We supply machine builders, who screw a geared drive to a machine wall and fit a pulley, sprocket or coupling to it. We need an asynchronous servo motor, frame 71, with a resolver and a built-on gearbox.

1. Volume is 3,000 a year. It is a middle-priced product, so cost matters, but not above accuracy.
2. The motor gives 1.7 kW from an inverter that supplies 390 V at up to 140 Hz. The output gives 13.7 N m continuously at 1,146 rpm and 24 N m at peak, both ways.
3. Backlash at the output is at most 25 arcminutes.
4. The shaft end takes 1 kN radially at its middle and 0.5 kN axially. With both loads, at rated torque and speed, the output bearings last 15,000 hours.
5. Shaft end: 16 k6 x 32, with a 5 x 5 x 20 key and an M5 end thread, its tip 43 mm before the mounting face.
6. Mounting face: pilot 48 mm across and 8 mm long, six M5 threads on a 61 mm circle. It alone carries the drive, with the shaft level.
7. Largest size, connectors included: 450 mm long, 160 mm wide, 200 mm high. Largest mass: 18 kg.
8. Air reaches 40 C. Customers run long spells at low speed, and there is no supply for cooling. Some will add a blower behind the motor later, so its air must get through.
9. Protection is IP54.
10. Two M23 connectors point to the same side: six contacts for power, twelve for the resolver and a winding sensor. The inverter trips at 155 C in the winding.
11. A later version gets a holding brake inside the same motor. Leave 35 mm of length for it.
12. We are a motor and gear works with our own foundry. We cannot grind tooth flanks, and we have no high-conductivity aluminium to cast.

## Design

## What the ratings ask of the motor and the wall face

The inverter's 140 Hz turns a four-pole field at 4,200 rpm. With normal slip the rotor runs at 4,050 rpm, so 1.7 kW means 4.0 N m (4.0 x 4,050 x 2π/60 = 1,696 W). The output's 1,146 rpm then fixes a ratio near 3.53.

- Rated: 4.0 x 3.53 x 0.97 = 13.7 N m.
- Peak: 7.0 x 3.53 x 0.97 = 24 N m, so the inverter must limit the motor to 7 N m.

The drive hangs on six M5 screws. If its 15 kg acts at mid-housing, 231 mm behind the face, it tilts the flange with 34 N m. An upward belt pull adds 1,000 N x 27 mm = 27 N m. Pivoting on the edge of the 72 mm hub, each upper screw sees about 0.36 kN, plus 0.08 kN from the axial load. That is far below the clamp force of a tightened M5, about 7 kN in class 8.8.

## Where the reduction sits

| Choice | Taken | Alternative, and why it loses |
|---|---|---|
| Ratio | 3.53 | Ratio 2 needs 7.1 N m from the motor. At the same diameter the 75 mm core grows to about 132 mm and the drive to 465 mm, over the 450 limit |
| Gear train | One pair, axes 36 mm apart | A planetary set has five toothed pieces, and unground flanks share load badly between planets |
| Teeth | Helical, 19.2 degrees | Spur teeth save 175 N of axial force at rated load, but lose an overlap of 16 x sin 19.2° / π = 1.7 |
| Output bearings | Both in front of the wheel | A bearing on each side of the wheel puts the two seats in separate castings |
| Gear case | Open at the back, closed by an adapter | In one piece, the 57.5 mm wheel could not pass the 52 mm motor register |
| Cooling | Fins, no fan | A fan on the shaft stops cooling at low speed, where customers run for long |

## Teeth that stay as hardened

The pair has 15 and 53 teeth of normal module 1. The pinion is shifted by +0.3 and the wheel by -0.3, which thickens the weaker pinion teeth and leaves the centres at 36 mm. Peak tooth force is 7 N m / 7.94 mm = 882 N. Contact stress is roughly 456 x √(882/(16 x 15.9) x 4.53/3.53) = 960 MPa, so both gears are case hardened, which allows about 1,500 MPa. The pinion's root sees 882/(16 x 1) x 4.3 = 240 MPa, against about 600 MPa for load both ways.

Hardened flanks that are not ground need room for distortion. Each gear is thinned by 0.08 mm. At the wheel's pitch radius that gives 0.16/28.1 = 0.0057 rad, or 20 arcminutes.

## A short shaft with a long reach

Two 32004 X tapered roller bearings stand back to back, which puts their load centres 44 mm apart. The belt pull acts 36.5 mm before the front one. With tooth forces added at their worst angle, the front bearing carries about 2.1 kN and the rear one 1.6 kN. The worst equivalent load is about 2.7 kN. Against a rating of 24 kN that gives (24/2.7)^(10/3) x 10^6 / (60 x 1,146) = 21,000 hours.

The shaft's weakest place is the 17 mm seal track where it meets the collar. There 29.5 N m of bending gives 61 MPa and 24 N m of torsion gives 25 MPa, or 75 MPa combined. C45 carries that: doubled for the notch it is 150 MPa, against about 250 MPa in rotating bending.

The rotor runs in a 6205 behind the pinion and a 6204 at the tail. At peak the teeth push with √(882² + 340²) = 945 N, so the 6205 takes 945 x (1 + 44.5/203.5) = 1.15 kN. It is clamped; the 6204 floats against a wave spring, because the aluminium housing grows more than the shaft.

## Heat through a shrink fit

Copper loss is about 3 x 4.4² x 1.7 ohm x 1.5 when hot = 150 W. It leaves through the stator's rim into an extruded housing with fins. The rim is 0.24 mm larger than its 106 mm seat. Aluminium outgrows steel there by 1.2 µm per kelvin, so a rise of 135 K, from 20 C to the trip at 155 C, would cost about 0.16 mm. The loosest pair starts at about 0.165 mm, so it grips firmly only if the housing stays cooler. That temperature must be worked out, and the fit's limits narrowed if too little grip is left.

The rear shield is an open octagon on four corner webs. Blower air passes between them to the fins.

## Oil on one side, windings on the other

The front shield's nose fits the adapter's register and enters it before the teeth meet. A 24 x 40 x 7 lip seal inside the nose keeps oil off the windings. The four M8 bolts sit on a 124 mm square, too far out to press the motor gasket near the register. An O-ring on the nose therefore holds the oil, and the gasket keeps out dust and water. Five more O-rings seal the two shields, the resolver cover and the connectors.

## Pieces and how they are made

| Pieces | Material | Process, and what it asks |
|---|---|---|
| Gear case, adapter | Cast iron | Sand cast, machined; 1.2 degrees of outside draft |
| Front and rear shields, resolver cover | Aluminium A380 | Die cast; even walls, turned seats |
| Housing | Aluminium 6063-T6 | Extruded, sawn, bored; one section throughout |
| Output and motor shafts | Steel C45 | Turned, seal tracks hardened, seats ground |
| Wheel, pinion | 16MnCr5 | Hobbed, case hardened; bore and shank ground |
| Stator and rotor sheets, 150 each | Electrical steel M400-50A | Stamped |
| Cage | Aluminium A380 | Die cast through the rotor stack |
| Spacer | 11SMnPb30 | Turned |
| Bearing cap | Mild steel S235 | Laser cut, zinc plated |
| Resolver clamps | Spring steel | Stamped |
| Gaskets | Oil-proof fibre card | Die cut |

Bearings, seals, circlips, shims, keys, resolver, sensor, connectors and oil plugs are bought. The winding is wound here from bought wire.

## Leads that can be wired from outside

No lead crosses a moving joint. Each connector elbow carries a keyed plug in its foot, which mates as the elbow is set down. The leads inside have enough slack to lift their socket above the housing for crimping. The resolver's loom is still too short to reach the shaft. Earth runs to an M4 stud through the housing.

## Building and servicing it

1. Shrink the housing onto the wound stator at 180 C, and fit the earth stud and power socket while both ends are open.
2. Slide in the rotor with its front shield, then fit the rear shield, resolver, cover and elbows.
3. Build the output shaft into the gear case. A picked shim sets 0 to 0.03 mm of end play. Press on the wheel, then add the adapter.
4. Slide the gearbox over the nose, turning the teeth into mesh. Tighten four bolts and fill with 0.1 litre of oil.

The resolver is reached by removing the cover alone. Taking off the motor opens the oil room. With the drive level, the oil stands at the output axis, 10 mm below the register's edge; in any other position it is drained first.

## Check against the brief

| Need | Verdict |
|---|---|
| 1. Volume and cost | Processes suit 3,000 a year; not costed, so tooling and piece costs are still to be worked out |
| 2. 1.7 kW, 13.7 N m continuous at 1,146 rpm | Missed. The A380 cage conducts less than half as well as pure aluminium, so slip and rotor heat rise. The derating must be measured |
| 2. 24 N m peak | Gears and shaft carry it; motor torque to be tested |
| 3. Backlash | To be tested: 20 arcminutes at nominal sizes, and about 4 more from play in the register, the dowels and the output bearings. The 1 left must cover tooth thickness and hardening distortion; if trial gears need more, the 0.08 mm thinning must be cut |
| 4. Shaft loads and life | Met, over 20,000 hours |
| 5, 6. Shaft end and mounting face | Met in size; the k6 limits are still to be set for grinding |
| 7. Size | Met: 408 x 145 x 180 mm |
| 7. Mass | Met on estimate, 15 kg |
| 8. Heat at 40 C | To be tested. The winding's temperature is not worked out here, and the cage's extra loss brings it nearer the 155 C trip. A balance of all losses, at full and low speed, must come before the test |
| 8. Blower air | Met, through the rear windows, 4 to 6 mm high between webs 71 mm apart |
| 9. IP54 | To be tested |
| 10. Connectors | Met: six and twelve contacts, both facing the same side |
| 11. Brake space | Met, 42 mm behind the rear winding head |
| 12. Works' limits | Met; they cost the backlash and the rating above |

The cage is the weak spot. Before the drive is released at 1.7 kW, an outside rotor caster must cast it in 99.7% pure aluminium, at extra cost, and the 13.7 N m at 1,146 rpm must then be tested. The model still has the A380 cage.

design.py (build123d, millimetres) builds the pieces and their assembly, and ends with product, the parts list, where each made piece names the folder of its shop programs. Its other words: bodies: what moves as one, the first standing still; joins: how the copies of a body hold; joints: a tree, each at 0 in the pose drawn; couples: gears, screws, belts and cables; cables: drawn only; order: each copy with the way it comes from, and how far; show: about six seconds of the product at work; stands: false if it is held, hung or bolted down; mounted: what a wall, door or bench holds; yearly: how many are made in a year; spec: the ratings, loads, sizes and flows of such a product; drives: what moves each axis; tools: tool points with their payload; tolerances: datums, sizes and fits that matter, by piece. Part 1 of 3:

FILE: design.py
"""Geared asynchronous servo motor, frame 71, with a resolver and one helical stage."""

from math import acos, atan, cos, degrees, hypot, pi, radians, sin, sqrt, tan

from build123d import *


# A piece's own Z runs along the motor toward its tail, Y is up, and X is the way the connectors point.
# A station is a distance behind the output flange's face.

# ---- Stations
SHAFT_END, SHAFT_SHOULDER, PILOT_FACE = -43, -11, -8
CASE_FRONT, RAMP_START, RAMP_END, CASE_JOINT = 23, 52, 61, 74.5
GASKET = 0.5
ADAPTER_FRONT = CASE_JOINT + GASKET
PLATE_FRONT, ADAPTER_BACK = 88, 103.5
SHIELD_FRONT = ADAPTER_BACK + GASKET
HOUSING_FRONT, HOUSING_BACK = 116, 347
POWER_AT, FEEDBACK_AT = 146, 316

# ---- Fits, on diameter
BEARING_PRESS, PINION_PRESS, WHEEL_PRESS, ROTOR_SHRINK, SEAL_PRESS, SOCKET_PRESS = 0.012, 0.022, 0.03, 0.06, 0.2, 0.06
STATOR_SHRINK = 0.24  # the housing goes on at 180 C, and grips when the winding is at its trip temperature
STATOR_RIM_LIMITS, ROTOR_BORE_LIMITS = (-0.04, 0.065), (-0.035, 0.03)  # the sheets' shrink seats, as punched
PINION_SHANK_LIMITS = (0, 0.011)  # pressed in, 12 H6/r6
WHEEL_SEAT_LIMITS = (-0.002, 0.009)  # 18 s6: the wheel's grip keeps the tapered bearings' setting
SLIP, REGISTER_PLAY, COVER_PLAY, DOWEL_PLAY = 0.03, 0.04, 0.08, 0.02
SPIGOT_PLAY = 0.02  # the mean of a transition fit, H7/j6, which centres the air gap; the four screws draw a tight shield home
LEAD_IN, SEAM_EDGE = 0.5, 0.8
DRAFT, POCKET_DRAFT = 1.2, 3
LEAN = tan(radians(DRAFT))

# ---- Standard parts
FRONT_BEARING, REAR_BEARING = (25, 52, 15), (20, 47, 14)  # 6205, 6204: bore, outside, width
OUTPUT_BEARING, CUP_L, CUP_BORE, CUP_ANGLE = (20, 42, 15), 12, 33.2, 14  # tapered roller bearing 32004 X
OUTPUT_SEAL, MOTOR_SEAL = (17, 30, 7), (24, 40, 7)  # DIN 3760: shaft, bore, width
CLIP_18, CLIP_25 = (17, 1.2, 1.3, 2.4, 3.9), (23.9, 1.2, 1.3, 3, 4.4)  # DIN 471: groove, thickness, groove width, back, lug
CLIP_42 = (44.5, 1.75, 1.85, 4.1, 5.9)  # DIN 472, likewise
OUTPUT_SHIM, MOTOR_SHIM = (20.1, 28, 0.5), (25.1, 35, 0.3)  # DIN 988, picked to measure: bore, outside, mean thickness
OUTPUT_KEY, WHEEL_KEY = (5, 20, 3), (6, 14, 3.5)  # DIN 6885 A: width, length, depth in the shaft
CORD, CORD_DEPTH, COVER_CORD_DEPTH, CORD_WIDTH = 2, 1.5, 1.7, 2.65  # O-ring and its grooves
PITCH = {3: 0.5, 4: 0.7, 5: 0.8, 6: 1, 8: 1.25}
CLEARANCE = {3: 3.4, 4: 4.5, 6: 6.6, 8: 9}

# ---- Gear pair
CENTRES = 36
MODULE, PINION_TEETH, WHEEL_TEETH, PRESSURE_ANGLE = 1, 15, 53, 20
HELIX = degrees(acos(MODULE * (PINION_TEETH + WHEEL_TEETH) / (2 * CENTRES)))
PROFILE_SHIFT, BACKLASH = 0.3, 0.08  # each gear's share of the backlash, wide enough for flanks that are hardened and not ground
CASE_DEPTH, TOOTH_CHAMFER = 0.2 * MODULE, 0.8
MESH_AT, PINION_FACE, WHEEL_FACE = 71, 18, 16
PINION_SHANK, SOCKET_DEPTH, SOCKET_MOUTH = 12, 25, 12.8
WHEEL_FRONT, WHEEL_BACK = MESH_AT - WHEEL_FACE / 2, MESH_AT + WHEEL_FACE / 2
WHEEL_BORE, WHEEL_EDGE, WHEEL_KEY_AT, WHEEL_KEYWAY_TOP = 18, 0.4, 71, 11.8  # pressed on, 18 H6/s6, with a P9 keyway
RATIO = WHEEL_TEETH / PINION_TEETH

# ---- Output shaft
SHAFT_D, END_THREAD, END_THREAD_DEPTH = 16, 5, 12.5  # DIN 748 shaft end 16 x 32, DIN 332 thread
OUTPUT_KEY_AT = -26.5
OUTER_BEARING_AT, INNER_BEARING_AT = 5, 43  # back to back, their cups against the case's two circlips
COLLAR_D, COLLAR_AT, WAIST_D, OUTPUT_TAIL = 25, 2.5, 19.6, 83
SPACER_D, SPACER_BORE, SPACER_EDGE = 25, 20.2, 0.3

# ---- Gear case; heights from the motor's axis
HUB_D, PILOT_D, HUB_FILLET = 72, 48, 2
FLANGE_CIRCLE, FLANGE_HOLES, FLANGE_THREAD, FLANGE_DEPTH = 61, 6, 5, 10
BODY = (88, 47, -73)  # width, top and bottom where the ramp starts
JOINT = (99, 52, -75.5)  # the same at the joint
BODY_CORNER, BODY_EDGE = 4, 3
GROOVES, GROOVE_PITCH, GROOVE_MIDDLE, GROOVE_R, GROOVE_DEPTH, GROOVE_END = 5, 24, -14.5, 4, 1.8, 48
ROOM, ROOM_CORNER, ROOM_FRONT = (73, 38, -67.5), 8, 29
BOSS_D, BOSS_END, BOSS_WEB = 54, 60, 22
SEAL_BACK, BORE_FLOOR, SEAL_SHOULDER_D = 0, 2, 26
OIL_WAY_D, OIL_WAY_DROP, OIL_WAY_END = 8, 24, 6  # a channel under both cups joins the sump to the front bearing and the seal
JOINT_X = 42.5
CASE_SCREWS = [(side * JOINT_X, y) for side in (-1, 1) for y in (44, -11, -65)]
DOWELS, DOWEL_D, DOWEL_L = [(JOINT_X, 16), (-JOINT_X, -38)], 5, 14
CASE_THREAD_DEPTH = 11.5
TOP_SEAT, FILLER_SEAT, DRAIN_SEAT, PLUGS_AT = 46, 45, -71, 39
FILLER_X, FILLER = -28.5, (12, 1.5, 17, 3, 6, 12)  # DIN 908: thread, pitch, head, head height, key, thread length
DRAIN_X, DRAIN = 28.5, (10, 1, 14, 3, 5, 8)
FILLER_RING, DRAIN_RING = (12.2, 15.9, 1.5), (10.2, 13.4, 1)  # DIN 7603 A: bore, outside, thickness
FILLER_WALL, DRAIN_WALL, PAD_REACH, PAD = 11, 7.5, 9, 24  # pads inside that take the plugs' whole threads
RATING_PLATE, RATING_CORNER, RATING_X, RATING_AT = (48, 23, 0.5), 3, 7, 39
RIVET_PITCH, RIVET_D, RIVET_L, RIVET_HOLE = 40, 2, 5, 2.4

# ---- Adapter
FLANGE, FLANGE_CORNER, FLANGE_EDGE, BOSS_FILLET = 145, 4, 1.5, 2
BOLT_SQUARE = 124
BOLTS = [(a * BOLT_SQUARE / 2, b * BOLT_SQUARE / 2) for a in (-1, 1) for b in (-1, 1)]
MARKS, MARK_D, MARK_DEPTH = [(a * 67, b * 67) for a in (-1, 1) for b in (-1, 1)], 5, 1
LUG_X, LUG_W, LUG_H, LUG_FRONT, LUG_FILLET = 30, 9, 4, 83, 1.5
NOTCH_Y, NOTCH_X, NOTCH_INNER, NOTCH_SLOPE, NOTCH_FLOOR = -12.5, 62, 40, 40, 94.5
REGISTER_D, POCKET_FLOOR, CASE_SCREW_SEAT, COUNTERBORE_D = 52, 91, 95, 11
REGISTER_LEAD_IN, REGISTER_LEAD_ANGLE = 0.8, 60  # takes the nose's O-ring in: width, included angle
WARNING_LABEL, WARNING_X, LABEL_T, LABEL_CORNER = (52, 12), 8, 0.2, 2
GASKET_INSET, MOTOR_GASKET, MOTOR_GASKET_BORE = 0.5, 143, 54

# ---- Housing
HOUSING, RING_D, RAW_BORE, SPIGOT_D = 127, 115, 104, 107
HOUSING_L = HOUSING_BACK - HOUSING_FRONT
FIN_PITCH, FIN_TIPS, FIN_TAPER = 9, (3, 2, 3, 3), 0.5  # tip widths from the middle fin outward
CORNER_FIN, CORNER_FILLET, VALLEY_FLOOR, TIP_GROOVE = (35.5, 41.5), 6, 55, (2, 1.2)
PLATFORM = 41
ELBOW_SEAT, ELBOW_PAD = HOUSING / 2 - 0.2, (30, 30, 3.5)  # bare, milled seats under the elbows
PORT = (49, 35)  # screw ports in the corner fins
PORTS = [(a * PORT[0], b * PORT[1]) for a in (-1, 1) for b in (-1, 1)]
PORT_DEPTH, REAR_SEAT_L, LEAD_HOLE_D = 14, 12, 16
EARTH_AT, EARTH_SINK, EARTH_SCREW_L = 130.5, (8, 4.4), 12  # the earth stud passes through the platform; its counterbore
MOTOR_LABEL, MOTOR_LABEL_AT = (34, 76), 226

# ---- Stator and rotor
STATOR_D, STATOR_BORE, AIR_GAP, STACK_L = 106, 62, 0.3, 75
SHEET = 0.5
SHEETS = round(STACK_L / SHEET)
STACK_FRONT = 167
STACK_BACK = STACK_FRONT + STACK_L
SLOTS, SLOT_MOUTH, SLOT_START, SLOT_END, SLOT_HALF = 36, 2, 31.8, 43, (1.45, 2.4)
STATOR_TURN, STATOR_NOTCH = -180 / SLOTS, (4, 1)  # the notch lies behind a tooth: width, depth
LINER, WEDGE, WEDGE_LAP, CUFF = 0.25, 0.25, 3.5, 3  # the wedge is a channel whose legs lie inside the liner
HEAD_RADII, HEAD_GAP, HEAD_L = (33, 48), 4, 23
ROTOR_D, ROTOR_BORE = STATOR_BORE - 2 * AIR_GAP, 28
ROTOR_STOCK, ROTOR_NOTCH = 0.1, (3, 1.2)  # the rim is turned to size after casting; the notch runs on the casting arbor's skewed key
BARS, BAR_TOP, BAR_FOOT, SKEW = 28, (28.7, 1.6), (21.5, 0.9), 360 / SLOTS  # a bar's two ends: centre radius, half width; 0.4 of iron closes each slot
END_RING, END_RING_L, END_RING_LAND, BLADES, BLADE = (19.5, 30.5), 7, 2, 7, (8, 2.5, 8)
PEG_D, PEG_L = 3.2, 5  # between the blades, for balancing washers

# ---- Front shield, from its flange face
SHIELD_T = HOUSING_FRONT - SHIELD_FRONT
NOSE_L, NOSE_BORE = 19.5, 40.6  # the nose is in the adapter's register before the teeth meet
MOTOR_SEAL_MOUTH, MOTOR_SEAL_BACK, FRONT_SEAT_AT, FRONT_HUB_D, CLIP_HOLE_D = -9, -1.5, 4, 63, 37
CAP_NIP = 0.2  # the outer ring stands proud of the hub, so the cap clamps it
FRONT_HUB_END = FRONT_SEAT_AT + FRONT_BEARING[2] - CAP_NIP
CAP, CAP_CIRCLE, CAP_ANGLES, CAP_BOSS_D, CAP_DEPTH = (44, 74, 3), 62, (90, 210, 330), 8, 8.5  # bore, outside, thickness
WEB, RIB, SPIGOT_L, SPIGOT_BORE, CORD_AT = 4.5, 3, 9, 97, 3
SHIELD_SCREW_SEAT, BOSS_R, FLANGE_WALL = 6.5, 9, 4

# ---- Rear shield, from the housing's end
OCTAGON, OCTAGON_FLAT, RIM_L, RIM_WALL = 131, 85, 18, 3.7
SIDE_SEAT_D, SIDE_SEAT_DEPTH, SIDE_BOSS_D, SIDE_BOSS_X = 11, 0.8, 16, 65
SIDE_THREAD = 5  # for the optional blower's hood
CHAMBER_D, CHAMBER_WALL, CHAMBER_FLOOR, CHAMBER_TOP, COVER_SEAT_L = 74.4, 4.3, -14, 13, 8
SPRING_SEAT, SPRING_GAP, REAR_HUB_END, REAR_HUB_D, TAIL_HOLE_D = -19, 2, -36, 57, 30
REAR_SEAT_AT = SPRING_SEAT - SPRING_GAP - REAR_BEARING[2]
COVER_D, COVER_T, COVER_SPIGOT, COVER_CIRCLE, COVER_DEPTH = 104, 3, 7, 94, 8.5
COVER_ANGLES, JACK_ANGLES = (45, 135, 225, 315), (90, 270)  # two of the cover's screws, moved to its jacking threads, push it off
CLAMP_CIRCLE, CLAMP_ANGLES, CLAMP_DEPTH, CLAMP = 60, (30, 150, 270), 6.5, (18.3, 34.5, 9, 0.5)  # toe radius, heel radius, width, thickness
WIRE_HOLE_Y, WIRE_HOLE_D = 33, 6.5
RESOLVER_D, RESOLVER_L, RESOLVER_BORE, RESOLVER_ROTOR_D, RESOLVER_FLANGE = 36, 16, 10, 20, (40, 2)
CLAMP_CORNER, CLAMP_NIP = 1, 0.2  # the resolver's flange bends each clamp up by so much: 26 N
RESOLVER_AT = HOUSING_BACK + CHAMBER_FLOOR - RESOLVER_FLANGE[1] + CLAMP_NIP

# ---- Motor shaft
NOSE_AT, MOTOR_COLLAR_D, MOTOR_WAIST_D, TAIL_COLLAR_D, TAIL_THREAD, MOTOR_TAIL = 83, 30, 26, 15, 8, 357.5
LOCK_NUT_H = 8  # ISO 7042
FRONT_BEARING_AT, REAR_BEARING_AT = SHIELD_FRONT + FRONT_SEAT_AT, HOUSING_BACK + REAR_SEAT_AT
RESOLVER_SETBACK = 0.1  # the resolver's rotor stands so far behind its stator when cold, as the housing grows more than the shaft
RESOLVER_SHOULDER = RESOLVER_AT + RESOLVER_SETBACK

# ---- M23 angled receptacles, from the middle of their bases
ELBOW_D, ELBOW_H, ELBOW_BASE, ELBOW_BASE_T, ELBOW_SCREWS = 26, 40.5, 29, 4, 22.6
OUTLET_H, COLLAR_END, THREAD_END, POWER_NOSE_END = 25.5, 22, 36, 40
INSERT_D, INSERT_FROM, INSERT_TO, CONTACT_TAIL, CRIMP_WALL = 17, 16, 27, 13, 0.4
NECK_BORE, SHROUD_FROM = 14.8, 9.5  # the insert shrouds each crimp: 4.5 of creepage to the elbow
POWER_PINS = [(0, 0)] + [(5 * sin(radians(a)), 5 * cos(radians(a))) for a in range(0, 360, 72)]
EARTH_CLIP = (0.5, 2, 54)  # from the earth contact to the elbow, between the two free contacts: thickness, width, angle
FEEDBACK_PINS = [(r * sin(radians(a)), r * cos(radians(a))) for r, step in ((6, 40), (2.3, 120)) for a in range(0, 360, step)]
SENSOR_D, SENSOR_L, SENSOR_AT = 3, 12, STACK_BACK + HEAD_GAP + 5
LUG_T, LUG_REACH, LUG_L, LUG_BARREL, LUG_BEND, EARTH_WASHER = 0.8, 6.5, 7, 3.6, 25, (4.3, 8, 0.5)

# ---- Inner plugs
SOCKET_L, SOCKET_SKIRT, SOCKET_WALL, PLUG_NOSE, PLUG_PLAY = 7, 3.8, 1.2, (10, 4), 0.2  # in the lead holes; the nose's diameter and length
POWER_WAYS = [(x, y) for x in (-2.2, 2.2) for y in (-2.2, 2.2)]
FEEDBACK_WAYS = [(3 * cos(radians(a)), 3 * sin(radians(a))) for a in range(0, 360, 45)]
RESOLVER_NOSE, RESOLVER_PLUG_L, RESOLVER_COLLAR = (4.6, 3.5), 12, (10, 2)

AXIS_H = -JOINT[2] + (ADAPTER_BACK - ADAPTER_FRONT) * LEAN
MOTOR_AXIS = Plane((0, 0, AXIS_H), x_dir=(-1, 0, 0), z_dir=(0, 1, 0)).location
ON_FLOOR = (Align.CENTER, Align.CENTER, Align.MIN)
HANGING = (Align.CENTER, Align.CENTER, Align.MAX)


# ---------------------------------------------------------------- Outlines and features
def outline(points, origin=0):
    """A half section's corners (radius, z) from origin; a third number chamfers that corner."""
    corners = []
    for k, (r, z, *edge) in enumerate(points):
        if not edge:
            corners.append((r, z - origin))
            continue
        for r1, z1, *_ in (points[k - 1], points[(k + 1) % len(points)]):
            part = edge[0] / hypot(r1 - r, z1 - z)
            corners.append((r + (r1 - r) * part, z + (z1 - z) * part - origin))
    return corners


def half_section(points, origin=0):
    with BuildSketch(Plane.XZ) as sketch:
        Polygon(*outline(points, origin), align=None)
    return sketch.sketch


def band(d0, d1, z, width):
    """The half section of a ring or groove."""
    return half_section([(d0 / 2, z), (d1 / 2, z), (d1 / 2, z + width), (d0 / 2, z + width)])


def panel(size, corner, z, grow=0):
    """A rounded rectangle (width, top, bottom) at z, grown all round."""
    width, top, bottom = size
    with BuildSketch(Plane.XY.offset(z)) as sketch:
        with Locations((0, (top + bottom) / 2)):
            RectangleRounded(width + 2 * grow, top - bottom + 2 * grow, corner + grow)
    return sketch.sketch


def drill_depth(d, depth):
    """The full diameter of a tapping drill runs past its thread."""
    return depth + 2 * PITCH[d]


def tapped_hole(d, depth):
    """Cuts blind threads, with their tapping drills, downward at the current locations."""
    Cylinder(d / 2, depth, align=HANGING, mode=Mode.SUBTRACT)
    Cylinder((d - PITCH[d]) / 2, drill_depth(d, depth), align=HANGING, mode=Mode.SUBTRACT)


def facing_front(x, y, z):
    return Location((x, y, z), (180, 0, 0))


def facing_up(x, y, z):
    return Location((x, y, z), (-90, 0, 0))


def facing_down(x, y, z):
    return Location((x, y, z), (90, 0, 0))


def on_circle(d, angles):
    return [(d / 2 * cos(radians(a)), d / 2 * sin(radians(a))) for a in angles]


def edges_at(part, z):
    return part.edges().filter_by(lambda e: abs(e.bounding_box().min.Z - z) + abs(e.bounding_box().max.Z - z) < 0.01)


def keyway(key, shaft_d, z):
    """Cuts a closed keyway into the +X side of a shaft."""
    width, length, depth = key
    with BuildSketch(Plane((shaft_d / 2 - depth, 0, z), x_dir=(0, 0, 1), z_dir=(1, 0, 0))) as slot:
        SlotOverall(length, width)
    extrude(slot.sketch, shaft_d, mode=Mode.SUBTRACT)


FLANGE_SPOTS = [(x, y - CENTRES) for x, y in on_circle(FLANGE_CIRCLE, range(0, 360, 360 // FLANGE_HOLES))]
RIVETS = [(RATING_X + side * RIVET_PITCH / 2, RATING_AT) for side in (-1, 1)]
COVER_SPOTS, JACK_SPOTS = on_circle(COVER_CIRCLE, COVER_ANGLES), on_circle(COVER_CIRCLE, JACK_ANGLES)
CAP_SPOTS = on_circle(CAP_CIRCLE, CAP_ANGLES)
CLAMP_SPOTS = on_circle(CLAMP_CIRCLE, CLAMP_ANGLES)
ELBOW_SPOTS = [(a * ELBOW_SCREWS / 2, b * ELBOW_SCREWS / 2) for a in (-1, 1) for b in (-1, 1)]
CASE_CLIPS = (OUTER_BEARING_AT + OUTPUT_BEARING[2], INNER_BEARING_AT - CLIP_42[1])
CASE_GROOVES = (CASE_CLIPS[0] + CLIP_42[1] - CLIP_42[2], CASE_CLIPS[1])  # each clip lies on the flank that its cup pushes it to
PLATE_SEAT = (RATING_PLATE[0] + 2, RATING_PLATE[1] + 2, 3.5)


# ---------------------------------------------------------------- Gearbox
def case_panel(z):
    """The gear case's outside at a station: drafted, and swelling in an S from body to joint."""
    part = min(max((z - RAMP_START) / (RAMP_END - RAMP_START), 0), 1)
    part = part * part * (3 - 2 * part)
    size = [a + (b - a) * part for a, b in zip(BODY, JOINT)]
    return panel(size, BODY_CORNER + part, z, LEAN * (z - RAMP_START - part * (CASE_JOINT - RAMP_START)))


def case_skin():
    """The gear case's box as cast, with its side grooves."""
    with BuildPart() as skin:
        extrude(case_panel(RAMP_START), CASE_FRONT - RAMP_START, taper=DRAFT)
        fillet(edges_at(skin, CASE_FRONT), BODY_EDGE)
        loft([case_panel(RAMP_START + (RAMP_END - RAMP_START) * k / 6) for k in range(7)])
        extrude(case_panel(RAMP_END), CASE_JOINT - RAMP_END, taper=-DRAFT)
        with Locations((0, GROOVE_MIDDLE, GROOVE_END)), GridLocations(BODY[0] + 2 * (GROOVE_R - GROOVE_DEPTH), GROOVE_PITCH, 2, GROOVES):
            add(groove_cutter(), mode=Mode.SUBTRACT)
    return skin.part


def groove_cutter():
    length = GROOVE_END - CASE_FRONT + 1
    with BuildPart() as cutter:
        with BuildSketch(Plane.XZ):
            with BuildLine():
                flank = Line((GROOVE_R + length * LEAN, -length), (GROOVE_R, 0))
                tip = TangentArc(flank @ 1, (0, GROOVE_R), tangent=flank % 1)
                Polyline(tip @ 1, (0, -length), flank @ 0)
            make_face()
        revolve(axis=Axis.Z)
    return cutter.part


def case_room(past=0):
    """The oil room, round the bearing boss, its web and the plugs' pads; it runs past the joint by so much."""
    with BuildPart() as room:
        extrude(panel(ROOM, ROOM_CORNER, CASE_JOINT + past, past * tan(radians(2))), ROOM_FRONT - CASE_JOINT - past, taper=2)
        with BuildSketch(Plane.XY.offset(BOSS_END)) as boss:
            with Locations((0, -CENTRES)):
                Circle(BOSS_D / 2)
                Rectangle(BOSS_WEB, CENTRES, align=(Align.CENTER, Align.MAX))
            fillet(boss.vertices().filter_by(lambda v: abs(abs(v.X) - BOSS_WEB / 2) < 0.01 and v.Y > ROOM[2]), 3)
        extrude(amount=ROOM_FRONT - BOSS_END - 1, taper=-2, mode=Mode.SUBTRACT)
        fillet(edges_at(room, ROOM_FRONT), 2)
        with BuildSketch(Plane.XY.offset(PLUGS_AT + PAD_REACH)):
            with Locations((FILLER_X + PAD_REACH - PAD / 2, FILLER_SEAT - FILLER_WALL + PAD / 2), (DRAIN_X - PAD_REACH + PAD / 2, DRAIN_SEAT + DRAIN_WALL - PAD / 2)):
                RectangleRounded(PAD, PAD, 1.5)
        extrude(amount=ROOM_FRONT - PLUGS_AT - PAD_REACH - 1, taper=-2, mode=Mode.SUBTRACT)
    return room.part


HUB_ROOT = [(HUB_D / 2 + HUB_FILLET, CASE_FRONT), (HUB_D / 2 + HUB_FILLET + (RAMP_END - CASE_FRONT) * LEAN, RAMP_END + 1), (0, RAMP_END + 1)]


def hub_section():
    with BuildSketch(Plane.XZ) as sketch:
        Polygon(*outline([(0, PILOT_FACE), (PILOT_D / 2, PILOT_FACE, LEAD_IN), (PILOT_D / 2, 0), (HUB_D / 2, 0, LEAD_IN), (HUB_D / 2, CASE_FRONT), *HUB_ROOT]), align=None)
        fillet(sketch.vertices().sort_by_distance((HUB_D / 2, CASE_FRONT, 0))[0], HUB_FILLET - 0.01)
    return sketch.sketch


def make_gear_case():
    seal_r, seat_r, shoulder_r = OUTPUT_SEAL[1] / 2, OUTPUT_BEARING[1] / 2, SEAL_SHOULDER_D / 2
    output_axis, down = Axis((0, -CENTRES, 0), (0, 0, 1)), Pos(0, -CENTRES)
    bores = [(0, PILOT_FACE), (seal_r + LEAD_IN, PILOT_FACE), (seal_r, PILOT_FACE + LEAD_IN), (seal_r, SEAL_BACK), (shoulder_r, SEAL_BACK), (shoulder_r, BORE_FLOOR),
             (seat_r, BORE_FLOOR), (seat_r, BOSS_END - LEAD_IN), (seat_r + LEAD_IN, BOSS_END), (0, BOSS_END)]
    with BuildPart() as case:
        add(case_skin())
        revolve(down * hub_section(), output_axis)
        add(case_room(), mode=Mode.SUBTRACT)
        revolve(down * half_section(bores), output_axis, mode=Mode.SUBTRACT)
        for z in CASE_GROOVES:
            revolve(down * band(0, CLIP_42[0], z, CLIP_42[2]), output_axis, mode=Mode.SUBTRACT)
        with Locations((0, -CENTRES - OIL_WAY_DROP, BOSS_END)):
            Hole(OIL_WAY_D / 2, BOSS_END - OIL_WAY_END)
        with Locations(*[facing_front(x, y, 0) for x, y in FLANGE_SPOTS]):
            tapped_hole(FLANGE_THREAD, FLANGE_DEPTH)
        with Locations(*[(x, y, CASE_JOINT) for x, y in CASE_SCREWS]):
            tapped_hole(6, CASE_THREAD_DEPTH)
        with Locations(*[(x, y, CASE_JOINT) for x, y in DOWELS]):
            Hole(DOWEL_D / 2, DOWEL_L / 2 + 1)
        for seat, (d, _, head, *_, length) in ((facing_up(FILLER_X, FILLER_SEAT, PLUGS_AT), FILLER), (facing_down(DRAIN_X, DRAIN_SEAT, PLUGS_AT), DRAIN)):
            with Locations(seat):
                Cylinder(head / 2 + 1, 5, align=ON_FLOOR, mode=Mode.SUBTRACT)
                Hole(d / 2, length + 2)
        with BuildSketch(facing_up(RATING_X, TOP_SEAT, RATING_AT)):
            RectangleRounded(*PLATE_SEAT)
        extrude(amount=5, mode=Mode.SUBTRACT)
        with Locations(*[facing_up(x, TOP_SEAT, z) for x, z in RIVETS]):
            Hole(RIVET_D / 2, RIVET_L + 0.5)
    return case.part


ADAPTER_T = ADAPTER_BACK - ADAPTER_FRONT


def adapter_casting(seam=0):
    """The adapter as cast, from its front joint face; seam breaks the plate's rear edge."""
    plate, square = PLATE_FRONT - ADAPTER_FRONT, (FLANGE, FLANGE / 2, -FLANGE / 2)
    run = FLANGE / 2 + 1 - NOTCH_X
    rise = NOTCH_INNER / 2 + run * tan(radians(NOTCH_SLOPE))
    with BuildPart() as casting:
        extrude(panel(square, FLANGE_CORNER, ADAPTER_T), plate - ADAPTER_T, taper=DRAFT)
        fillet(edges_at(casting, plate), FLANGE_EDGE)
        if seam:
            chamfer(edges_at(casting, ADAPTER_T), seam)
        with BuildSketch(Plane.XY.offset(NOTCH_FLOOR - ADAPTER_FRONT)) as notches:
            with Locations((0, NOTCH_Y)):
                for side in (-1, 1):
                    Polygon(*[(side * x, side * y) for x, y in ((NOTCH_X, NOTCH_INNER / 2), (NOTCH_X, -NOTCH_INNER / 2), (NOTCH_X + run, -rise), (NOTCH_X + run, rise))], align=None)
            fillet(notches.vertices().filter_by(lambda v: abs(v.X) < NOTCH_X + 1), 2)
        extrude(amount=PLATE_FRONT - NOTCH_FLOOR - 1, taper=-POCKET_DRAFT, mode=Mode.SUBTRACT)
        fillet(edges_at(casting, NOTCH_FLOOR - ADAPTER_FRONT).filter_by(lambda e: abs(e.center().X) < FLANGE / 2 - 1), 1.2)
        add(adapter_boss())
        lug_spots = [Location((side * LUG_X, JOINT[1], plate + 1)) for side in (-1, 1)] + [Location((side * JOINT[0] / 2, NOTCH_Y, plate + 1), 90) for side in (-1, 1)]
        with Locations(*lug_spots):
            add(adapter_lug())
        add(adapter_pocket(), mode=Mode.SUBTRACT)
    return casting.part


def adapter_boss():
    """The boss that meets the gear case, with its cove; its belly runs on under the plate."""
    plate = PLATE_FRONT - ADAPTER_FRONT
    with BuildPart() as boss:
        extrude(panel(JOINT, BODY_CORNER + 1, 0), ADAPTER_T, taper=-DRAFT)
        extrude(panel(JOINT, BODY_CORNER + 1, plate, 2 * BOSS_FILLET), 1)
        fillet(edges_at(boss, plate).filter_by(lambda e: abs(e.center().X) < JOINT[0] / 2 + 1 and JOINT[2] - 1 < e.center().Y < JOINT[1] + 1), BOSS_FILLET)
        split(bisect_by=Plane((0, 2 - FLANGE / 2, plate), z_dir=(0, 1, 0.1)))
        extrude(panel(JOINT, BODY_CORNER + 1, 0), ADAPTER_T, taper=-DRAFT)
    return boss.part


def adapter_lug():
    with BuildPart() as lug:
        with BuildSketch():
            RectangleRounded(LUG_W, 2 * LUG_H, 1.5)
        extrude(amount=LUG_FRONT - PLATE_FRONT - 1, taper=2)
        fillet(lug.edges().group_by(Axis.Z)[0], 1)
        Box(2 * LUG_W, 4 * LUG_H, 1, align=HANGING)
        fillet(edges_at(lug, -1).filter_by(lambda e: abs(e.center().X) < LUG_W * 0.6 and abs(e.center().Y) < LUG_H * 1.2), LUG_FILLET)
    return lug.part


def adapter_pocket(past=0):
    floor = POCKET_FLOOR - ADAPTER_FRONT
    with BuildPart() as pocket:
        extrude(panel(ROOM, ROOM_CORNER, -past, past * tan(radians(2))), floor + past, taper=2)
        fillet(edges_at(pocket, floor), 3)
    return pocket.part


def make_adapter():
    with BuildPart() as adapter:
        add(adapter_casting(SEAM_EDGE))
        with Locations((0, 0, ADAPTER_T)):
            CounterSinkHole(REGISTER_D / 2, REGISTER_D / 2 + REGISTER_LEAD_IN, counter_sink_angle=REGISTER_LEAD_ANGLE)
            with Locations(*CASE_SCREWS):
                CounterBoreHole(CLEARANCE[6] / 2, COUNTERBORE_D / 2, ADAPTER_BACK - CASE_SCREW_SEAT)
            with Locations(*BOLTS):
                Hole(8 / 2)
        with Locations(*[facing_front(x, y, 0) for x, y in DOWELS]):
            Hole((DOWEL_D + DOWEL_PLAY) / 2, DOWEL_L / 2 + 1)
        with Locations(*[facing_front(x, y, PLATE_FRONT - ADAPTER_FRONT) for x, y in MARKS]):
            Hole(MARK_D / 2, MARK_DEPTH)
    return adapter.part


def make_case_gasket():
    with BuildPart() as gasket:
        with BuildSketch():
            add(panel(JOINT, BODY_CORNER + 1, 0, -GASKET_INSET))
            add(panel(ROOM, ROOM_CORNER, 0, -GASKET_INSET), mode=Mode.SUBTRACT)
            with Locations(*CASE_SCREWS):
                Circle(CLEARANCE[6] / 2, mode=Mode.SUBTRACT)
            with Locations(*DOWELS):
                Circle((DOWEL_D + GASKET_INSET) / 2, mode=Mode.SUBTRACT)
        extrude(amount=GASKET)
    return gasket.part


def make_motor_gasket():
    with BuildPart() as gasket:
        with BuildSketch():
            RectangleRounded(MOTOR_GASKET, MOTOR_GASKET, FLANGE_CORNER)
            Circle(MOTOR_GASKET_BORE / 2, mode=Mode.SUBTRACT)
            with Locations(*BOLTS):
                Circle(CLEARANCE[8] / 2, mode=Mode.SUBTRACT)
        extrude(amount=GASKET)
    return gasket.part


SEAT_R = (OUTPUT_BEARING[0] + BEARING_PRESS) / 2
WHEEL_SEAT_R = (WHEEL_BORE + WHEEL_PRESS) / 2
SHIM_AT = INNER_BEARING_AT + OUTPUT_BEARING[2]
SPACER_AT = SHIM_AT + OUTPUT_SHIM[2]
WAIST = [(SEAT_R, CASE_CLIPS[0] + 0.5), (WAIST_D / 2, CASE_CLIPS[0] + 2), (WAIST_D / 2, INNER_BEARING_AT - 2), (SEAT_R, INNER_BEARING_AT - 0.5)]
OUTPUT_SHAFT = [
    (0, SHAFT_END), (SHAFT_D / 2, SHAFT_END, 0.8), (SHAFT_D / 2, SHAFT_SHOULDER), (OUTPUT_SEAL[0] / 2, SHAFT_SHOULDER + 1), (OUTPUT_SEAL[0] / 2, COLLAR_AT, 1),
    (COLLAR_D / 2, COLLAR_AT, LEAD_IN), (COLLAR_D / 2, OUTER_BEARING_AT, 0.3), (SEAT_R, OUTER_BEARING_AT), *WAIST, (SEAT_R, WHEEL_FRONT, 0.3),
    (WHEEL_SEAT_R, WHEEL_FRONT), (WHEEL_SEAT_R, OUTPUT_TAIL, 0.8), (0, OUTPUT_TAIL)]
END_SINK_D = 8.1


def make_output_shaft():
    with BuildPart() as shaft:
        revolve(half_section(OUTPUT_SHAFT), Axis.Z)
        revolve(band(CLIP_18[0], COLLAR_D, WHEEL_BACK, CLIP_18[2]), Axis.Z, mode=Mode.SUBTRACT)
        keyway(OUTPUT_KEY, SHAFT_D, OUTPUT_KEY_AT)
        keyway(WHEEL_KEY, WHEEL_BORE, WHEEL_KEY_AT)
        with Locations(facing_front(0, 0, SHAFT_END)):
            tapped_hole(END_THREAD, END_THREAD_DEPTH)
            CounterSinkHole(END_THREAD / 2, END_SINK_D / 2, 4, counter_sink_angle=60)
    return shaft.part


def gear_radii(teeth, shift):
    """Pitch, root and tip radius."""
    pitch = MODULE * teeth / cos(radians(HELIX)) / 2
    return pitch, pitch + MODULE * (shift - 1.25), pitch + MODULE * (shift + 1)


def gear_twist(teeth, width):
    return degrees(width * tan(radians(HELIX)) / gear_radii(teeth, 0)[0])


def gear_teeth(teeth, shift, width, hand):
    """A helical involute gear with chamfered tooth ends, from z = 0, where a tooth stands on +X; hand is 1 for right and -1 for left."""
    pitch, root, tip = gear_radii(teeth, shift)
    pressure = atan(tan(radians(PRESSURE_ANGLE)) / cos(radians(HELIX)))
    base = pitch * cos(pressure)
    half_tooth = (pi / 2 + 2 * shift * tan(radians(PRESSURE_ANGLE))) / teeth - BACKLASH / (2 * pitch)

    def involute(angle):
        return tan(angle) - angle

    def flank(r, k, side):
        angle = 2 * pi * k / teeth + side * (half_tooth + involute(pressure) - involute(acos(min(base / r, 1))))
        return r * cos(angle), r * sin(angle)

    radii = [root + (tip - root) * k / 6 for k in range(7)]
    with BuildSketch() as section:
        with BuildLine():
            for k in range(teeth):
                Spline(*[flank(r, k, -1) for r in radii])
                RadiusArc(flank(tip, k, -1), flank(tip, k, 1), -tip)
                Spline(*[flank(r, k, 1) for r in radii[::-1]])
                RadiusArc(flank(root, k, 1), flank(root, k + 1, -1), -root)
        make_face()
    with BuildPart() as gear:
        add(Solid.extrude_linear_with_rotation(section.face(), (0, 0, 0), (0, 0, width), hand * gear_twist(teeth, width)))
        for z, way in ((0, 1), (width, -1)):
            corners = [(tip - TOOTH_CHAMFER - 1, z - way), (tip + 1, z - way), (tip + 1, z + way * (TOOTH_CHAMFER + 1))]
            revolve(half_section(corners), Axis.Z, mode=Mode.SUBTRACT)
    return gear.part


def make_wheel():
    bore = WHEEL_BORE / 2
    with BuildPart() as wheel:
        add(gear_teeth(WHEEL_TEETH, -PROFILE_SHIFT, WHEEL_FACE, -1))
        revolve(half_section([(0, 0), (bore + WHEEL_EDGE, 0), (bore, WHEEL_EDGE), (bore, WHEEL_FACE - WHEEL_EDGE), (bore + WHEEL_EDGE, WHEEL_FACE), (0, WHEEL_FACE)]), Axis.Z, mode=Mode.SUBTRACT)
        Box(WHEEL_KEYWAY_TOP, WHEEL_KEY[0], WHEEL_FACE, align=(Align.MIN, Align.CENTER, Align.MIN), mode=Mode.SUBTRACT)
    return wheel.part


PINION_FRONT = MESH_AT - PINION_FACE / 2
PINION_L = NOSE_AT + SOCKET_DEPTH - PINION_FRONT
PINION_NECK_D = 13.6
PINION_STEM = [(0, PINION_FACE), (PINION_NECK_D / 2, PINION_FACE), (PINION_NECK_D / 2, NOSE_AT - PINION_FRONT), ((PINION_SHANK + PINION_PRESS) / 2, NOSE_AT - PINION_FRONT),
               ((PINION_SHANK + PINION_PRESS) / 2, PINION_L, 0.8), (0, PINION_L)]


def make_pinion():
    with BuildPart() as pinion:
        add(gear_teeth(PINION_TEETH, PROFILE_SHIFT, PINION_FACE, 1))
        revolve(half_section(PINION_STEM), Axis.Z)
    return pinion.part


SPACER_L = WHEEL_FRONT - SPACER_AT


def make_spacer():
    with BuildPart() as spacer:
        revolve(half_section([(d / 2, z, SPACER_EDGE) for d, z in ((SPACER_BORE, 0), (SPACER_D, 0), (SPACER_D, SPACER_L), (SPACER_BORE, SPACER_L))]), Axis.Z)
    return spacer.part


def make_rating_plate():
    with BuildPart() as plate:
        with BuildSketch():
            RectangleRounded(*RATING_PLATE[:2], RATING_CORNER)
            with GridLocations(RIVET_PITCH, 0, 2, 1):
                Circle(RIVET_HOLE / 2, mode=Mode.SUBTRACT)
        extrude(amount=RATING_PLATE[2])
    return plate.part


def make_label(size):
    with BuildPart() as label:
        with BuildSketch():
            RectangleRounded(*size, LABEL_CORNER)
        extrude(amount=LABEL_T)
    return label.part


def make_motor_label():
    return make_label(MOTOR_LABEL)


def make_warning_label():
    return make_label(WARNING_LABEL)


# ---------------------------------------------------------------- Motor frame
def housing_section():
    """The extruded profile: a ring with nine fins a side, and a platform on top."""
    tip, (near, far) = HOUSING / 2, CORNER_FIN
    with BuildSketch() as side:
        for k in range(-3, 4):
            half, y = FIN_TIPS[abs(k)] / 2, k * FIN_PITCH
            Polygon((tip - 16, y - half - FIN_TAPER), (tip, y - half), (tip, y + half), (tip - 16, y + half + FIN_TAPER), align=None)
        for way in (-1, 1):
            with Locations((tip, way * (near + far) / 2)):
                Rectangle(tip - near, far - near, align=(Align.MAX, Align.CENTER))
                Rectangle(2 * TIP_GROOVE[1], TIP_GROOVE[0], mode=Mode.SUBTRACT)
            with Locations((VALLEY_FLOOR, way * (3 * FIN_PITCH + near) / 2)):
                Rectangle(VALLEY_FLOOR - near, near - 3 * FIN_PITCH + 1, align=(Align.MAX, Align.CENTER))
    with BuildSketch() as section:
        Circle(RING_D / 2)
        with PolarLocations(0, 4):
            add(side.sketch)
        Rectangle(PLATFORM, tip, align=(Align.CENTER, Align.MIN))
        corners = section.vertices().filter_by(lambda v: abs(abs(v.X) - far) + abs(abs(v.Y) - far) < 0.01)
        fillet(section.vertices().filter_by(lambda v: v not in corners), 0.55)
        fillet(section.vertices().filter_by(lambda v: abs(abs(v.X) - far) + abs(abs(v.Y) - far) < 0.01), CORNER_FILLET)
        Circle(RAW_BORE / 2, mode=Mode.SUBTRACT)
    return section.sketch


FRONT_BORE = [(SPIGOT_D / 2 + 0.6, 0), (SPIGOT_D / 2, 1.6), (SPIGOT_D / 2, STACK_FRONT - HOUSING_FRONT - 2), (STATOR_D / 2, STACK_FRONT - HOUSING_FRONT - 0.5), (STATOR_D / 2, STACK_BACK - HOUSING_FRONT),
              (RAW_BORE / 2 - 0.5, STACK_BACK - HOUSING_FRONT)]
REAR_BORE = [(SPIGOT_D / 2 + 0.6, HOUSING_L), (SPIGOT_D / 2, HOUSING_L - 1.6), (SPIGOT_D / 2, HOUSING_L - REAR_SEAT_L), (RAW_BORE / 2 - 0.5, HOUSING_L - REAR_SEAT_L - 2)]
ELBOW_THREAD_DEPTH = 7


def make_housing():
    with BuildPart() as housing:
        extrude(housing_section(), HOUSING_L)
        for bore in (FRONT_BORE, REAR_BORE):
            revolve(half_section([(0, bore[0][1]), *bore, (0, bore[-1][1])]), Axis.Z, mode=Mode.SUBTRACT)
        with Locations(*[facing_front(x, y, 0) for x, y in PORTS], *[(x, y, HOUSING_L) for x, y in PORTS]):
            tapped_hole(6, PORT_DEPTH)
        seats = [facing_up(0, ELBOW_SEAT, station - HOUSING_FRONT) for station in (POWER_AT, FEEDBACK_AT)]
        with BuildSketch(*seats):
            RectangleRounded(*ELBOW_PAD)
        extrude(amount=1, mode=Mode.SUBTRACT)
        with Locations(*seats):
            CounterSinkHole(LEAD_HOLE_D / 2, LEAD_HOLE_D / 2 + LEAD_IN, 16, counter_sink_angle=90)
            with Locations(*ELBOW_SPOTS):
                tapped_hole(3, ELBOW_THREAD_DEPTH)
        with Locations(facing_up(0, HOUSING / 2, EARTH_AT - HOUSING_FRONT)):
            CounterBoreHole(4 / 2, EARTH_SINK[0] / 2, EARTH_SINK[1], EARTH_SCREW_L)
    return housing.part


SPIGOT_R = (SPIGOT_D - SPIGOT_PLAY) / 2
CORD_GROOVE_D = SPIGOT_D - 2 * CORD_DEPTH
NOSE_R = (REGISTER_D - REGISTER_PLAY) / 2
NOSE_GROOVE_D = REGISTER_D - 2 * CORD_DEPTH  # its O-ring keeps the oil in the gearbox
FRONT_SHIELD_BORES = [
    (FRONT_BEARING[1] / 2, FRONT_HUB_END, LEAD_IN), (FRONT_BEARING[1] / 2, FRONT_SEAT_AT), (CLIP_HOLE_D / 2, FRONT_SEAT_AT), (CLIP_HOLE_D / 2, MOTOR_SEAL_BACK),
    (MOTOR_SEAL[1] / 2, MOTOR_SEAL_BACK), (MOTOR_SEAL[1] / 2, MOTOR_SEAL_MOUTH), (NOSE_BORE / 2, MOTOR_SEAL_MOUTH - 1), (NOSE_BORE / 2, -NOSE_L, LEAD_IN)]
FRONT_SHIELD_NOSE = [(NOSE_R, -NOSE_L, LEAD_IN), (NOSE_R, 0)]
FRONT_SHIELD_SPIGOT = [(SPIGOT_R, SHIELD_T), (SPIGOT_R, SHIELD_T + SPIGOT_L, 0.8)]


def front_shield_casting(turned, stock=0, seam=0):
    """The front shield round its turned outline: a cored flange, and a ribbed dish between hub and spigot; seam breaks its front edge."""
    square, lean, top = (FLANGE, FLANGE / 2, -FLANGE / 2), tan(radians(POCKET_DRAFT)), SHIELD_T + SPIGOT_L + 1
    with BuildPart() as dish:
        with BuildSketch(Plane.XY.offset(top)):
            Circle(SPIGOT_BORE / 2 + lean)
            Circle(FRONT_HUB_D / 2 - (top - FRONT_HUB_END) * lean, mode=Mode.SUBTRACT)
        extrude(amount=WEB - top, taper=POCKET_DRAFT)
        fillet(edges_at(dish, WEB), 1.5)
        with BuildSketch(Plane.XY.offset(SHIELD_T + 4)):
            with PolarLocations((SPIGOT_BORE + FRONT_HUB_D) / 4, 6, start_angle=90):
                Rectangle(SPIGOT_BORE / 2 - FRONT_HUB_D / 2 + 4, RIB - 0.5)
        extrude(amount=-SHIELD_T - 1, taper=-POCKET_DRAFT, mode=Mode.SUBTRACT)
        with Locations(*[(x, y, top) for x, y in CAP_SPOTS]):
            Cone(CAP_BOSS_D / 2 + top * lean / 2, CAP_BOSS_D / 2, top, align=HANGING, mode=Mode.SUBTRACT)
    with BuildPart() as pockets:
        with BuildSketch(Plane.XY.offset(-1)):
            Rectangle(FLANGE - 2 * FLANGE_WALL, FLANGE - 2 * FLANGE_WALL)
            with GridLocations(FLANGE, FLANGE, 2, 2):
                RectangleRounded(FLANGE - BOLT_SQUARE + 2 * BOSS_R - 2, FLANGE - BOLT_SQUARE + 2 * BOSS_R - 2, BOSS_R - 1, mode=Mode.SUBTRACT)
        extrude(amount=SHIELD_T - FLANGE_WALL + 1, taper=POCKET_DRAFT)
        with Locations((0, 0, -1)):
            Cone(SPIGOT_D / 2 - 1, SPIGOT_D / 2 - 1 + SHIELD_T * lean, SHIELD_T, align=ON_FLOOR, mode=Mode.SUBTRACT)
        with BuildSketch(Plane.XY.offset(-1)):
            for x, y in PORTS:
                SlotCenterPoint((0.85 * x, 0.85 * y), (x, y), 2 * BOSS_R - 1)
        extrude(amount=SHIELD_T, taper=-POCKET_DRAFT, mode=Mode.SUBTRACT)
        for angle in (0, 90):
            with BuildSketch(Plane.XY.offset(-1)):
                Rectangle(FLANGE, RIB, rotation=angle)
            extrude(amount=SHIELD_T, taper=-POCKET_DRAFT, mode=Mode.SUBTRACT)
    with BuildPart() as casting:
        extrude(panel(square, FLANGE_CORNER + 1, -stock, stock * LEAN), SHIELD_T + 2 * stock, taper=DRAFT)
        chamfer(edges_at(casting, SHIELD_T + stock), SEAM_EDGE + stock)
        if seam:
            chamfer(edges_at(casting, 0), seam)
        Cylinder(SPIGOT_BORE / 2, 4 * SHIELD_T, mode=Mode.SUBTRACT)
        revolve(half_section(turned), Axis.Z)
        add(dish.part, mode=Mode.SUBTRACT)
        add(pockets.part, mode=Mode.SUBTRACT)
    return casting.part


def front_shield_outline(nose=FRONT_SHIELD_NOSE, spigot=FRONT_SHIELD_SPIGOT, bores=FRONT_SHIELD_BORES):
    """Nose, spigot and bores, closed across the dish."""
    face, rim, hub = nose[-1][1], spigot[-1][1], bores[0][1]
    return [*nose, (spigot[0][0], face), *spigot, (SPIGOT_BORE / 2 - 3, rim), (SPIGOT_BORE / 2 - 3, hub), *bores]


def make_front_shield():
    with BuildPart() as shield:
        add(front_shield_casting(front_shield_outline(), seam=SEAM_EDGE))
        revolve(band(CORD_GROOVE_D, SPIGOT_D, SHIELD_T + CORD_AT, CORD_WIDTH), Axis.Z, mode=Mode.SUBTRACT)
        revolve(band(NOSE_GROOVE_D, REGISTER_D, -CORD_AT - CORD_WIDTH, CORD_WIDTH), Axis.Z, mode=Mode.SUBTRACT)
        with Locations(*[facing_front(x, y, 0) for x, y in PORTS]):
            CounterBoreHole(CLEARANCE[6] / 2, COUNTERBORE_D / 2, SHIELD_SCREW_SEAT)
        with Locations(*BOLTS):
            Hole(CLEARANCE[8] / 2)
        with Locations(*[(x, y, FRONT_HUB_END) for x, y in CAP_SPOTS]):
            tapped_hole(4, CAP_DEPTH)
    return shield.part


def make_bearing_cap():
    bore, outside, thickness = CAP
    with BuildPart() as cap:
        with BuildSketch():
            Circle(outside / 2)
            Circle(bore / 2, mode=Mode.SUBTRACT)
            with Locations(*CAP_SPOTS):
                Circle(CLEARANCE[4] / 2, mode=Mode.SUBTRACT)
        extrude(amount=thickness)
    return cap.part


def octagon(z, inset=0):
    half, flat = OCTAGON / 2 - inset, OCTAGON_FLAT / 2 - inset * tan(radians(22.5))
    with BuildSketch(Plane.XY.offset(z)) as sketch:
        Polygon((half, -flat), (half, flat), (flat, half), (-flat, half), (-half, flat), (-half, -flat), (-flat, -half), (flat, -half), align=None)
        fillet(sketch.vertices(), 2)
    return sketch.sketch


DIE_LEAN = tan(radians(2))
CHAMBER_R = CHAMBER_D / 2 + CHAMBER_WALL
REAR_SHIELD_SPIGOT = [(SPIGOT_R, -SPIGOT_L, 0.8), (SPIGOT_R, 0)]
REAR_SHIELD_SEAT = [(TAIL_HOLE_D / 2, SPRING_SEAT), (REAR_BEARING[1] / 2, SPRING_SEAT), (REAR_BEARING[1] / 2, REAR_HUB_END, LEAD_IN)]

REAR_SHIELD_CHAMBER = [
    (CHAMBER_D / 2, CHAMBER_TOP, 0.8), (CHAMBER_D / 2, CHAMBER_TOP - COVER_SEAT_L), (CHAMBER_D / 2 - 0.5, CHAMBER_TOP - COVER_SEAT_L - 0.5), (CHAMBER_D / 2 - 0.5, CHAMBER_FLOOR),
    (RESOLVER_FLANGE[0] / 2 + SLIP / 2, CHAMBER_FLOOR, 0.3), (RESOLVER_FLANGE[0] / 2 + SLIP / 2, RESOLVER_AT - HOUSING_BACK), (TAIL_HOLE_D / 2, RESOLVER_AT - HOUSING_BACK)]


def rear_shield_outline(spigot=REAR_SHIELD_SPIGOT, chamber=REAR_SHIELD_CHAMBER, seat=REAR_SHIELD_SEAT):
    """Spigot, resolver chamber and bearing seat, with the cast walls between them."""
    tip, top, end = spigot[0][1], chamber[0][1], seat[-1][1]
    return [(SPIGOT_BORE / 2 - SPIGOT_L * 2 * DIE_LEAN, 0, 1), (SPIGOT_BORE / 2, tip), *spigot, (spigot[-1][0], 1), (CHAMBER_R, 1), (CHAMBER_R - top * DIE_LEAN, top), *chamber, *seat,
            (REAR_HUB_D / 2, end), (REAR_HUB_D / 2 + (SPRING_SEAT - end) * DIE_LEAN, SPRING_SEAT, 0.6), (CHAMBER_R + SPRING_SEAT * DIE_LEAN, SPRING_SEAT, 1.5), (CHAMBER_R, 0, 1)]


def rear_shield_casting(turned, stock=0):
    """The rear shield round its turned outline: an octagonal rim on four corner webs, with air windows between."""
    with BuildPart() as casting:
        extrude(octagon(-stock, -stock * LEAN), RIM_L + stock, taper=DRAFT)
        extrude(octagon(-stock, RIM_WALL), RIM_L + stock, taper=-2, mode=Mode.SUBTRACT)
        with BuildSketch(Plane.XY.offset(-stock)):
            with GridLocations(2 * SIDE_BOSS_X, 0, 2, 1):
                Circle(SIDE_BOSS_D / 2 + stock * DIE_LEAN)
            add(octagon(0, RIM_WALL / 2), mode=Mode.INTERSECT)
        extrude(amount=RIM_L + stock, taper=2)
        with BuildSketch(Plane.XY.offset(-stock)):
            Circle(RING_D / 2)
            with GridLocations(2 * CORNER_FIN[0] + 40, 2 * CORNER_FIN[0] + 40, 2, 2):
                Rectangle(40, 40)
            Rectangle(2 * VALLEY_FLOOR + 1, 2 * VALLEY_FLOOR + 1)
            add(octagon(0, RIM_WALL / 2), mode=Mode.INTERSECT)
        extrude(amount=WEB + stock, taper=POCKET_DRAFT)
        Cylinder(SPIGOT_BORE / 2, 2 * 0.5 + 2 * stock, align=HANGING, mode=Mode.SUBTRACT)
        Cylinder(CHAMBER_R - 2, 4 * WEB, mode=Mode.SUBTRACT)
        revolve(half_section(turned), Axis.Z)
        with BuildSketch(Plane.XY.offset(CHAMBER_TOP + stock)):
            with Locations(*[Location(spot, angle) for spot, angle in zip(COVER_SPOTS + JACK_SPOTS, COVER_ANGLES + JACK_ANGLES)]):
                Circle(4.5)
                Rectangle(COVER_CIRCLE / 2 - CHAMBER_R + 2, 9, align=(Align.MAX, Align.CENTER))
        extrude(amount=1 - CHAMBER_TOP - stock, taper=-2)
        with BuildSketch(Plane.XY.offset(RIM_L - 7)):
            with PolarLocations(COVER_CIRCLE / 2, 4, start_angle=45):
                Rectangle((OCTAGON + OCTAGON_FLAT) / sqrt(8) - COVER_CIRCLE / 2 - RIM_WALL / 2, RIB - 0.5, align=(Align.MIN, Align.CENTER))
        extrude(amount=8 - RIM_L, taper=-POCKET_DRAFT)
        with BuildSketch(Plane.XY.offset(SPRING_SEAT - 6)):
            with PolarLocations(CLAMP_CIRCLE / 2, len(CLAMP_ANGLES), start_angle=CLAMP_ANGLES[0]):
                Circle(3.5)
        extrude(amount=7, taper=-2)
    return casting.part


def make_rear_shield():
    with BuildPart() as shield:
        add(rear_shield_casting(rear_shield_outline()))
        revolve(band(CORD_GROOVE_D, SPIGOT_D, -CORD_AT - CORD_WIDTH, CORD_WIDTH), Axis.Z, mode=Mode.SUBTRACT)
        with Locations(*PORTS):
            Hole(CLEARANCE[6] / 2)
        with Locations(*[(x, y, CHAMBER_TOP) for x, y in COVER_SPOTS]):
            tapped_hole(4, COVER_DEPTH)
        with Locations(*[(x, y, CHAMBER_FLOOR) for x, y in CLAMP_SPOTS]):
            tapped_hole(3, CLAMP_DEPTH)
        with Locations((0, WIRE_HOLE_Y, CHAMBER_FLOOR)):
            Hole(WIRE_HOLE_D / 2, 7)
        with Locations(*[Location((side * (OCTAGON / 2 - SIDE_SEAT_DEPTH), 0, RIM_L / 2), (0, side * 90, 0)) for side in (-1, 1)]):
            Cylinder(SIDE_SEAT_D / 2, 2, align=ON_FLOOR, mode=Mode.SUBTRACT)
            Hole(SIDE_THREAD / 2, SIDE_BOSS_D / 2 + 1)
    return shield.part


COVER_SPIGOT_R = (CHAMBER_D - COVER_PLAY) / 2
COVER_GROOVE_D, COVER_CORD_AT = CHAMBER_D - 2 * COVER_CORD_DEPTH, 2
COVER_TURNED = [(COVER_SPIGOT_R, -COVER_SPIGOT, 0.8), (COVER_SPIGOT_R, 0), (COVER_D / 2, 0)]


def cover_outline(turned=COVER_TURNED):
    inside = COVER_SPIGOT_R - 4
    return [(0, 0), (inside - COVER_SPIGOT * 2 * DIE_LEAN, 0, 1), (inside, turned[0][1]), *turned, (COVER_D / 2 - COVER_T * 2 * DIE_LEAN, COVER_T, 0.8), (0, COVER_T)]


def make_resolver_cover():
    with BuildPart() as cover:
        revolve(half_section(cover_outline()), Axis.Z)
        revolve(band(COVER_GROOVE_D, CHAMBER_D, -COVER_CORD_AT - CORD_WIDTH, CORD_WIDTH), Axis.Z, mode=Mode.SUBTRACT)
        with Locations(*COVER_SPOTS):
            Hole(CLEARANCE[4] / 2)
        with Locations(*JACK_SPOTS):
            Hole(4 / 2)
    return cover.part


def make_resolver_clamp():
    toe, heel, width, thickness = CLAMP
    with BuildPart() as clamp:
        with BuildSketch():
            with Locations(((toe + heel - CLAMP_CIRCLE) / 2, 0)):
                RectangleRounded(heel - toe, width, CLAMP_CORNER)
            Circle(CLEARANCE[3] / 2, mode=Mode.SUBTRACT)
        extrude(amount=thickness)
    return clamp.part


# ---------------------------------------------------------------- Stator and rotor
def slot_half_width(r):
    return SLOT_HALF[0] + (SLOT_HALF[1] - SLOT_HALF[0]) * (r - SLOT_START) / (SLOT_END - SLOT_START)


def slot_section(inset=0, start=SLOT_START):
    """The room of the stator slot on +X, from the radius start outward."""
    near, far = slot_half_width(start) - inset, SLOT_HALF[1] - inset
    with BuildSketch() as slot:
        with BuildLine():
            Polyline((SLOT_END, far), (start, near), (start, -near), (SLOT_END, -far))
            ThreePointArc((SLOT_END, -far), (SLOT_END + far, 0), (SLOT_END, far))
        make_face()
    return slot.sketch


def stator_rim():
    """The sheet's outline, with the notch that clocks the stack while it is bonded."""
    width, depth = STATOR_NOTCH
    with BuildSketch() as rim:
        Circle((STATOR_D + STATOR_SHRINK) / 2)
        with PolarLocations(STATOR_D / 2, 1, start_angle=90 - STATOR_TURN):
            RectangleRounded(2 * depth, width, 0.3, mode=Mode.SUBTRACT)
    return rim.sketch


def make_stator_sheet():
    with BuildPart() as sheet:
        with BuildSketch():
            add(stator_rim())
            Circle(STATOR_BORE / 2, mode=Mode.SUBTRACT)
            with PolarLocations(0, SLOTS):
                add(slot_section(), mode=Mode.SUBTRACT)
            with PolarLocations(STATOR_BORE / 2, SLOTS):
                Rectangle(4, SLOT_MOUTH, mode=Mode.SUBTRACT)
        extrude(amount=SHEET)
    return sheet.part


def make_slot_liner():
    with BuildPart() as liner:
        with BuildSketch():
            add(slot_section())
            add(slot_section(LINER), mode=Mode.SUBTRACT)
        extrude(amount=STACK_L + 2 * CUFF)
    return liner.part


def coil_section():
    """The room that liner and wedge leave for the wires."""
    with BuildSketch() as coil:
        add(slot_section(LINER + WEDGE, SLOT_START + WEDGE))
        add(slot_section(LINER, SLOT_START + WEDGE_LAP))
    return coil.sketch


def make_slot_wedge():
    with BuildPart() as wedge:
        with BuildSketch():
            add(slot_section(LINER))
            add(coil_section(), mode=Mode.SUBTRACT)
        extrude(amount=STACK_L + 2 * CUFF)
    return wedge.part


def make_winding():
    """Thirty-six coil sides and both winding heads, from the stack's front."""
    with BuildPart() as winding:
        with BuildSketch(Plane.XY.offset(-HEAD_GAP - HEAD_L / 2)):
            with PolarLocations(0, SLOTS):
                add(coil_section())
        extrude(amount=STACK_L + 2 * HEAD_GAP + HEAD_L)
        with BuildSketch(Plane.XZ):
            with Locations((sum(HEAD_RADII) / 2, STACK_L / 2)), GridLocations(0, STACK_L + 2 * HEAD_GAP + HEAD_L, 1, 2):
                RectangleRounded(HEAD_RADII[1] - HEAD_RADII[0], HEAD_L, 5)
        revolve(axis=Axis.Z)
    return winding.part


def bar_section(inset=0):
    """A drop-shaped rotor slot on +X."""
    (top, wide), (foot, narrow) = BAR_TOP, BAR_FOOT
    wide, narrow = wide - inset, narrow - inset
    with BuildSketch() as bar:
        with BuildLine():
            Line((foot, -narrow), (top, -wide))
            ThreePointArc((top, -wide), (top + wide, 0), (top, wide))
            Line((top, wide), (foot, narrow))
            ThreePointArc((foot, narrow), (foot - narrow, 0), (foot, -narrow))
        make_face()
    return bar.sketch


def rotor_bore():
    """The sheet's bore, with the notch that lines up the slots and sets their skew."""
    width, depth = ROTOR_NOTCH
    with BuildSketch() as bore:
        Circle(ROTOR_BORE / 2)
        with Locations((ROTOR_BORE / 2, 0)):
            RectangleRounded(2 * depth, width, 0.3)
    return bore.sketch


def make_rotor_sheet():
    with BuildPart() as sheet:
        with BuildSketch():
            Circle(ROTOR_D / 2)
            add(rotor_bore(), mode=Mode.SUBTRACT)
            with PolarLocations(0, BARS):
                add(bar_section(), mode=Mode.SUBTRACT)
        extrude(amount=SHEET)
    return sheet.part


def skewed_bar():
    return Solid.extrude_linear_with_rotation(bar_section().face(), (0, 0, 0), (0, 0, STACK_L), SKEW)
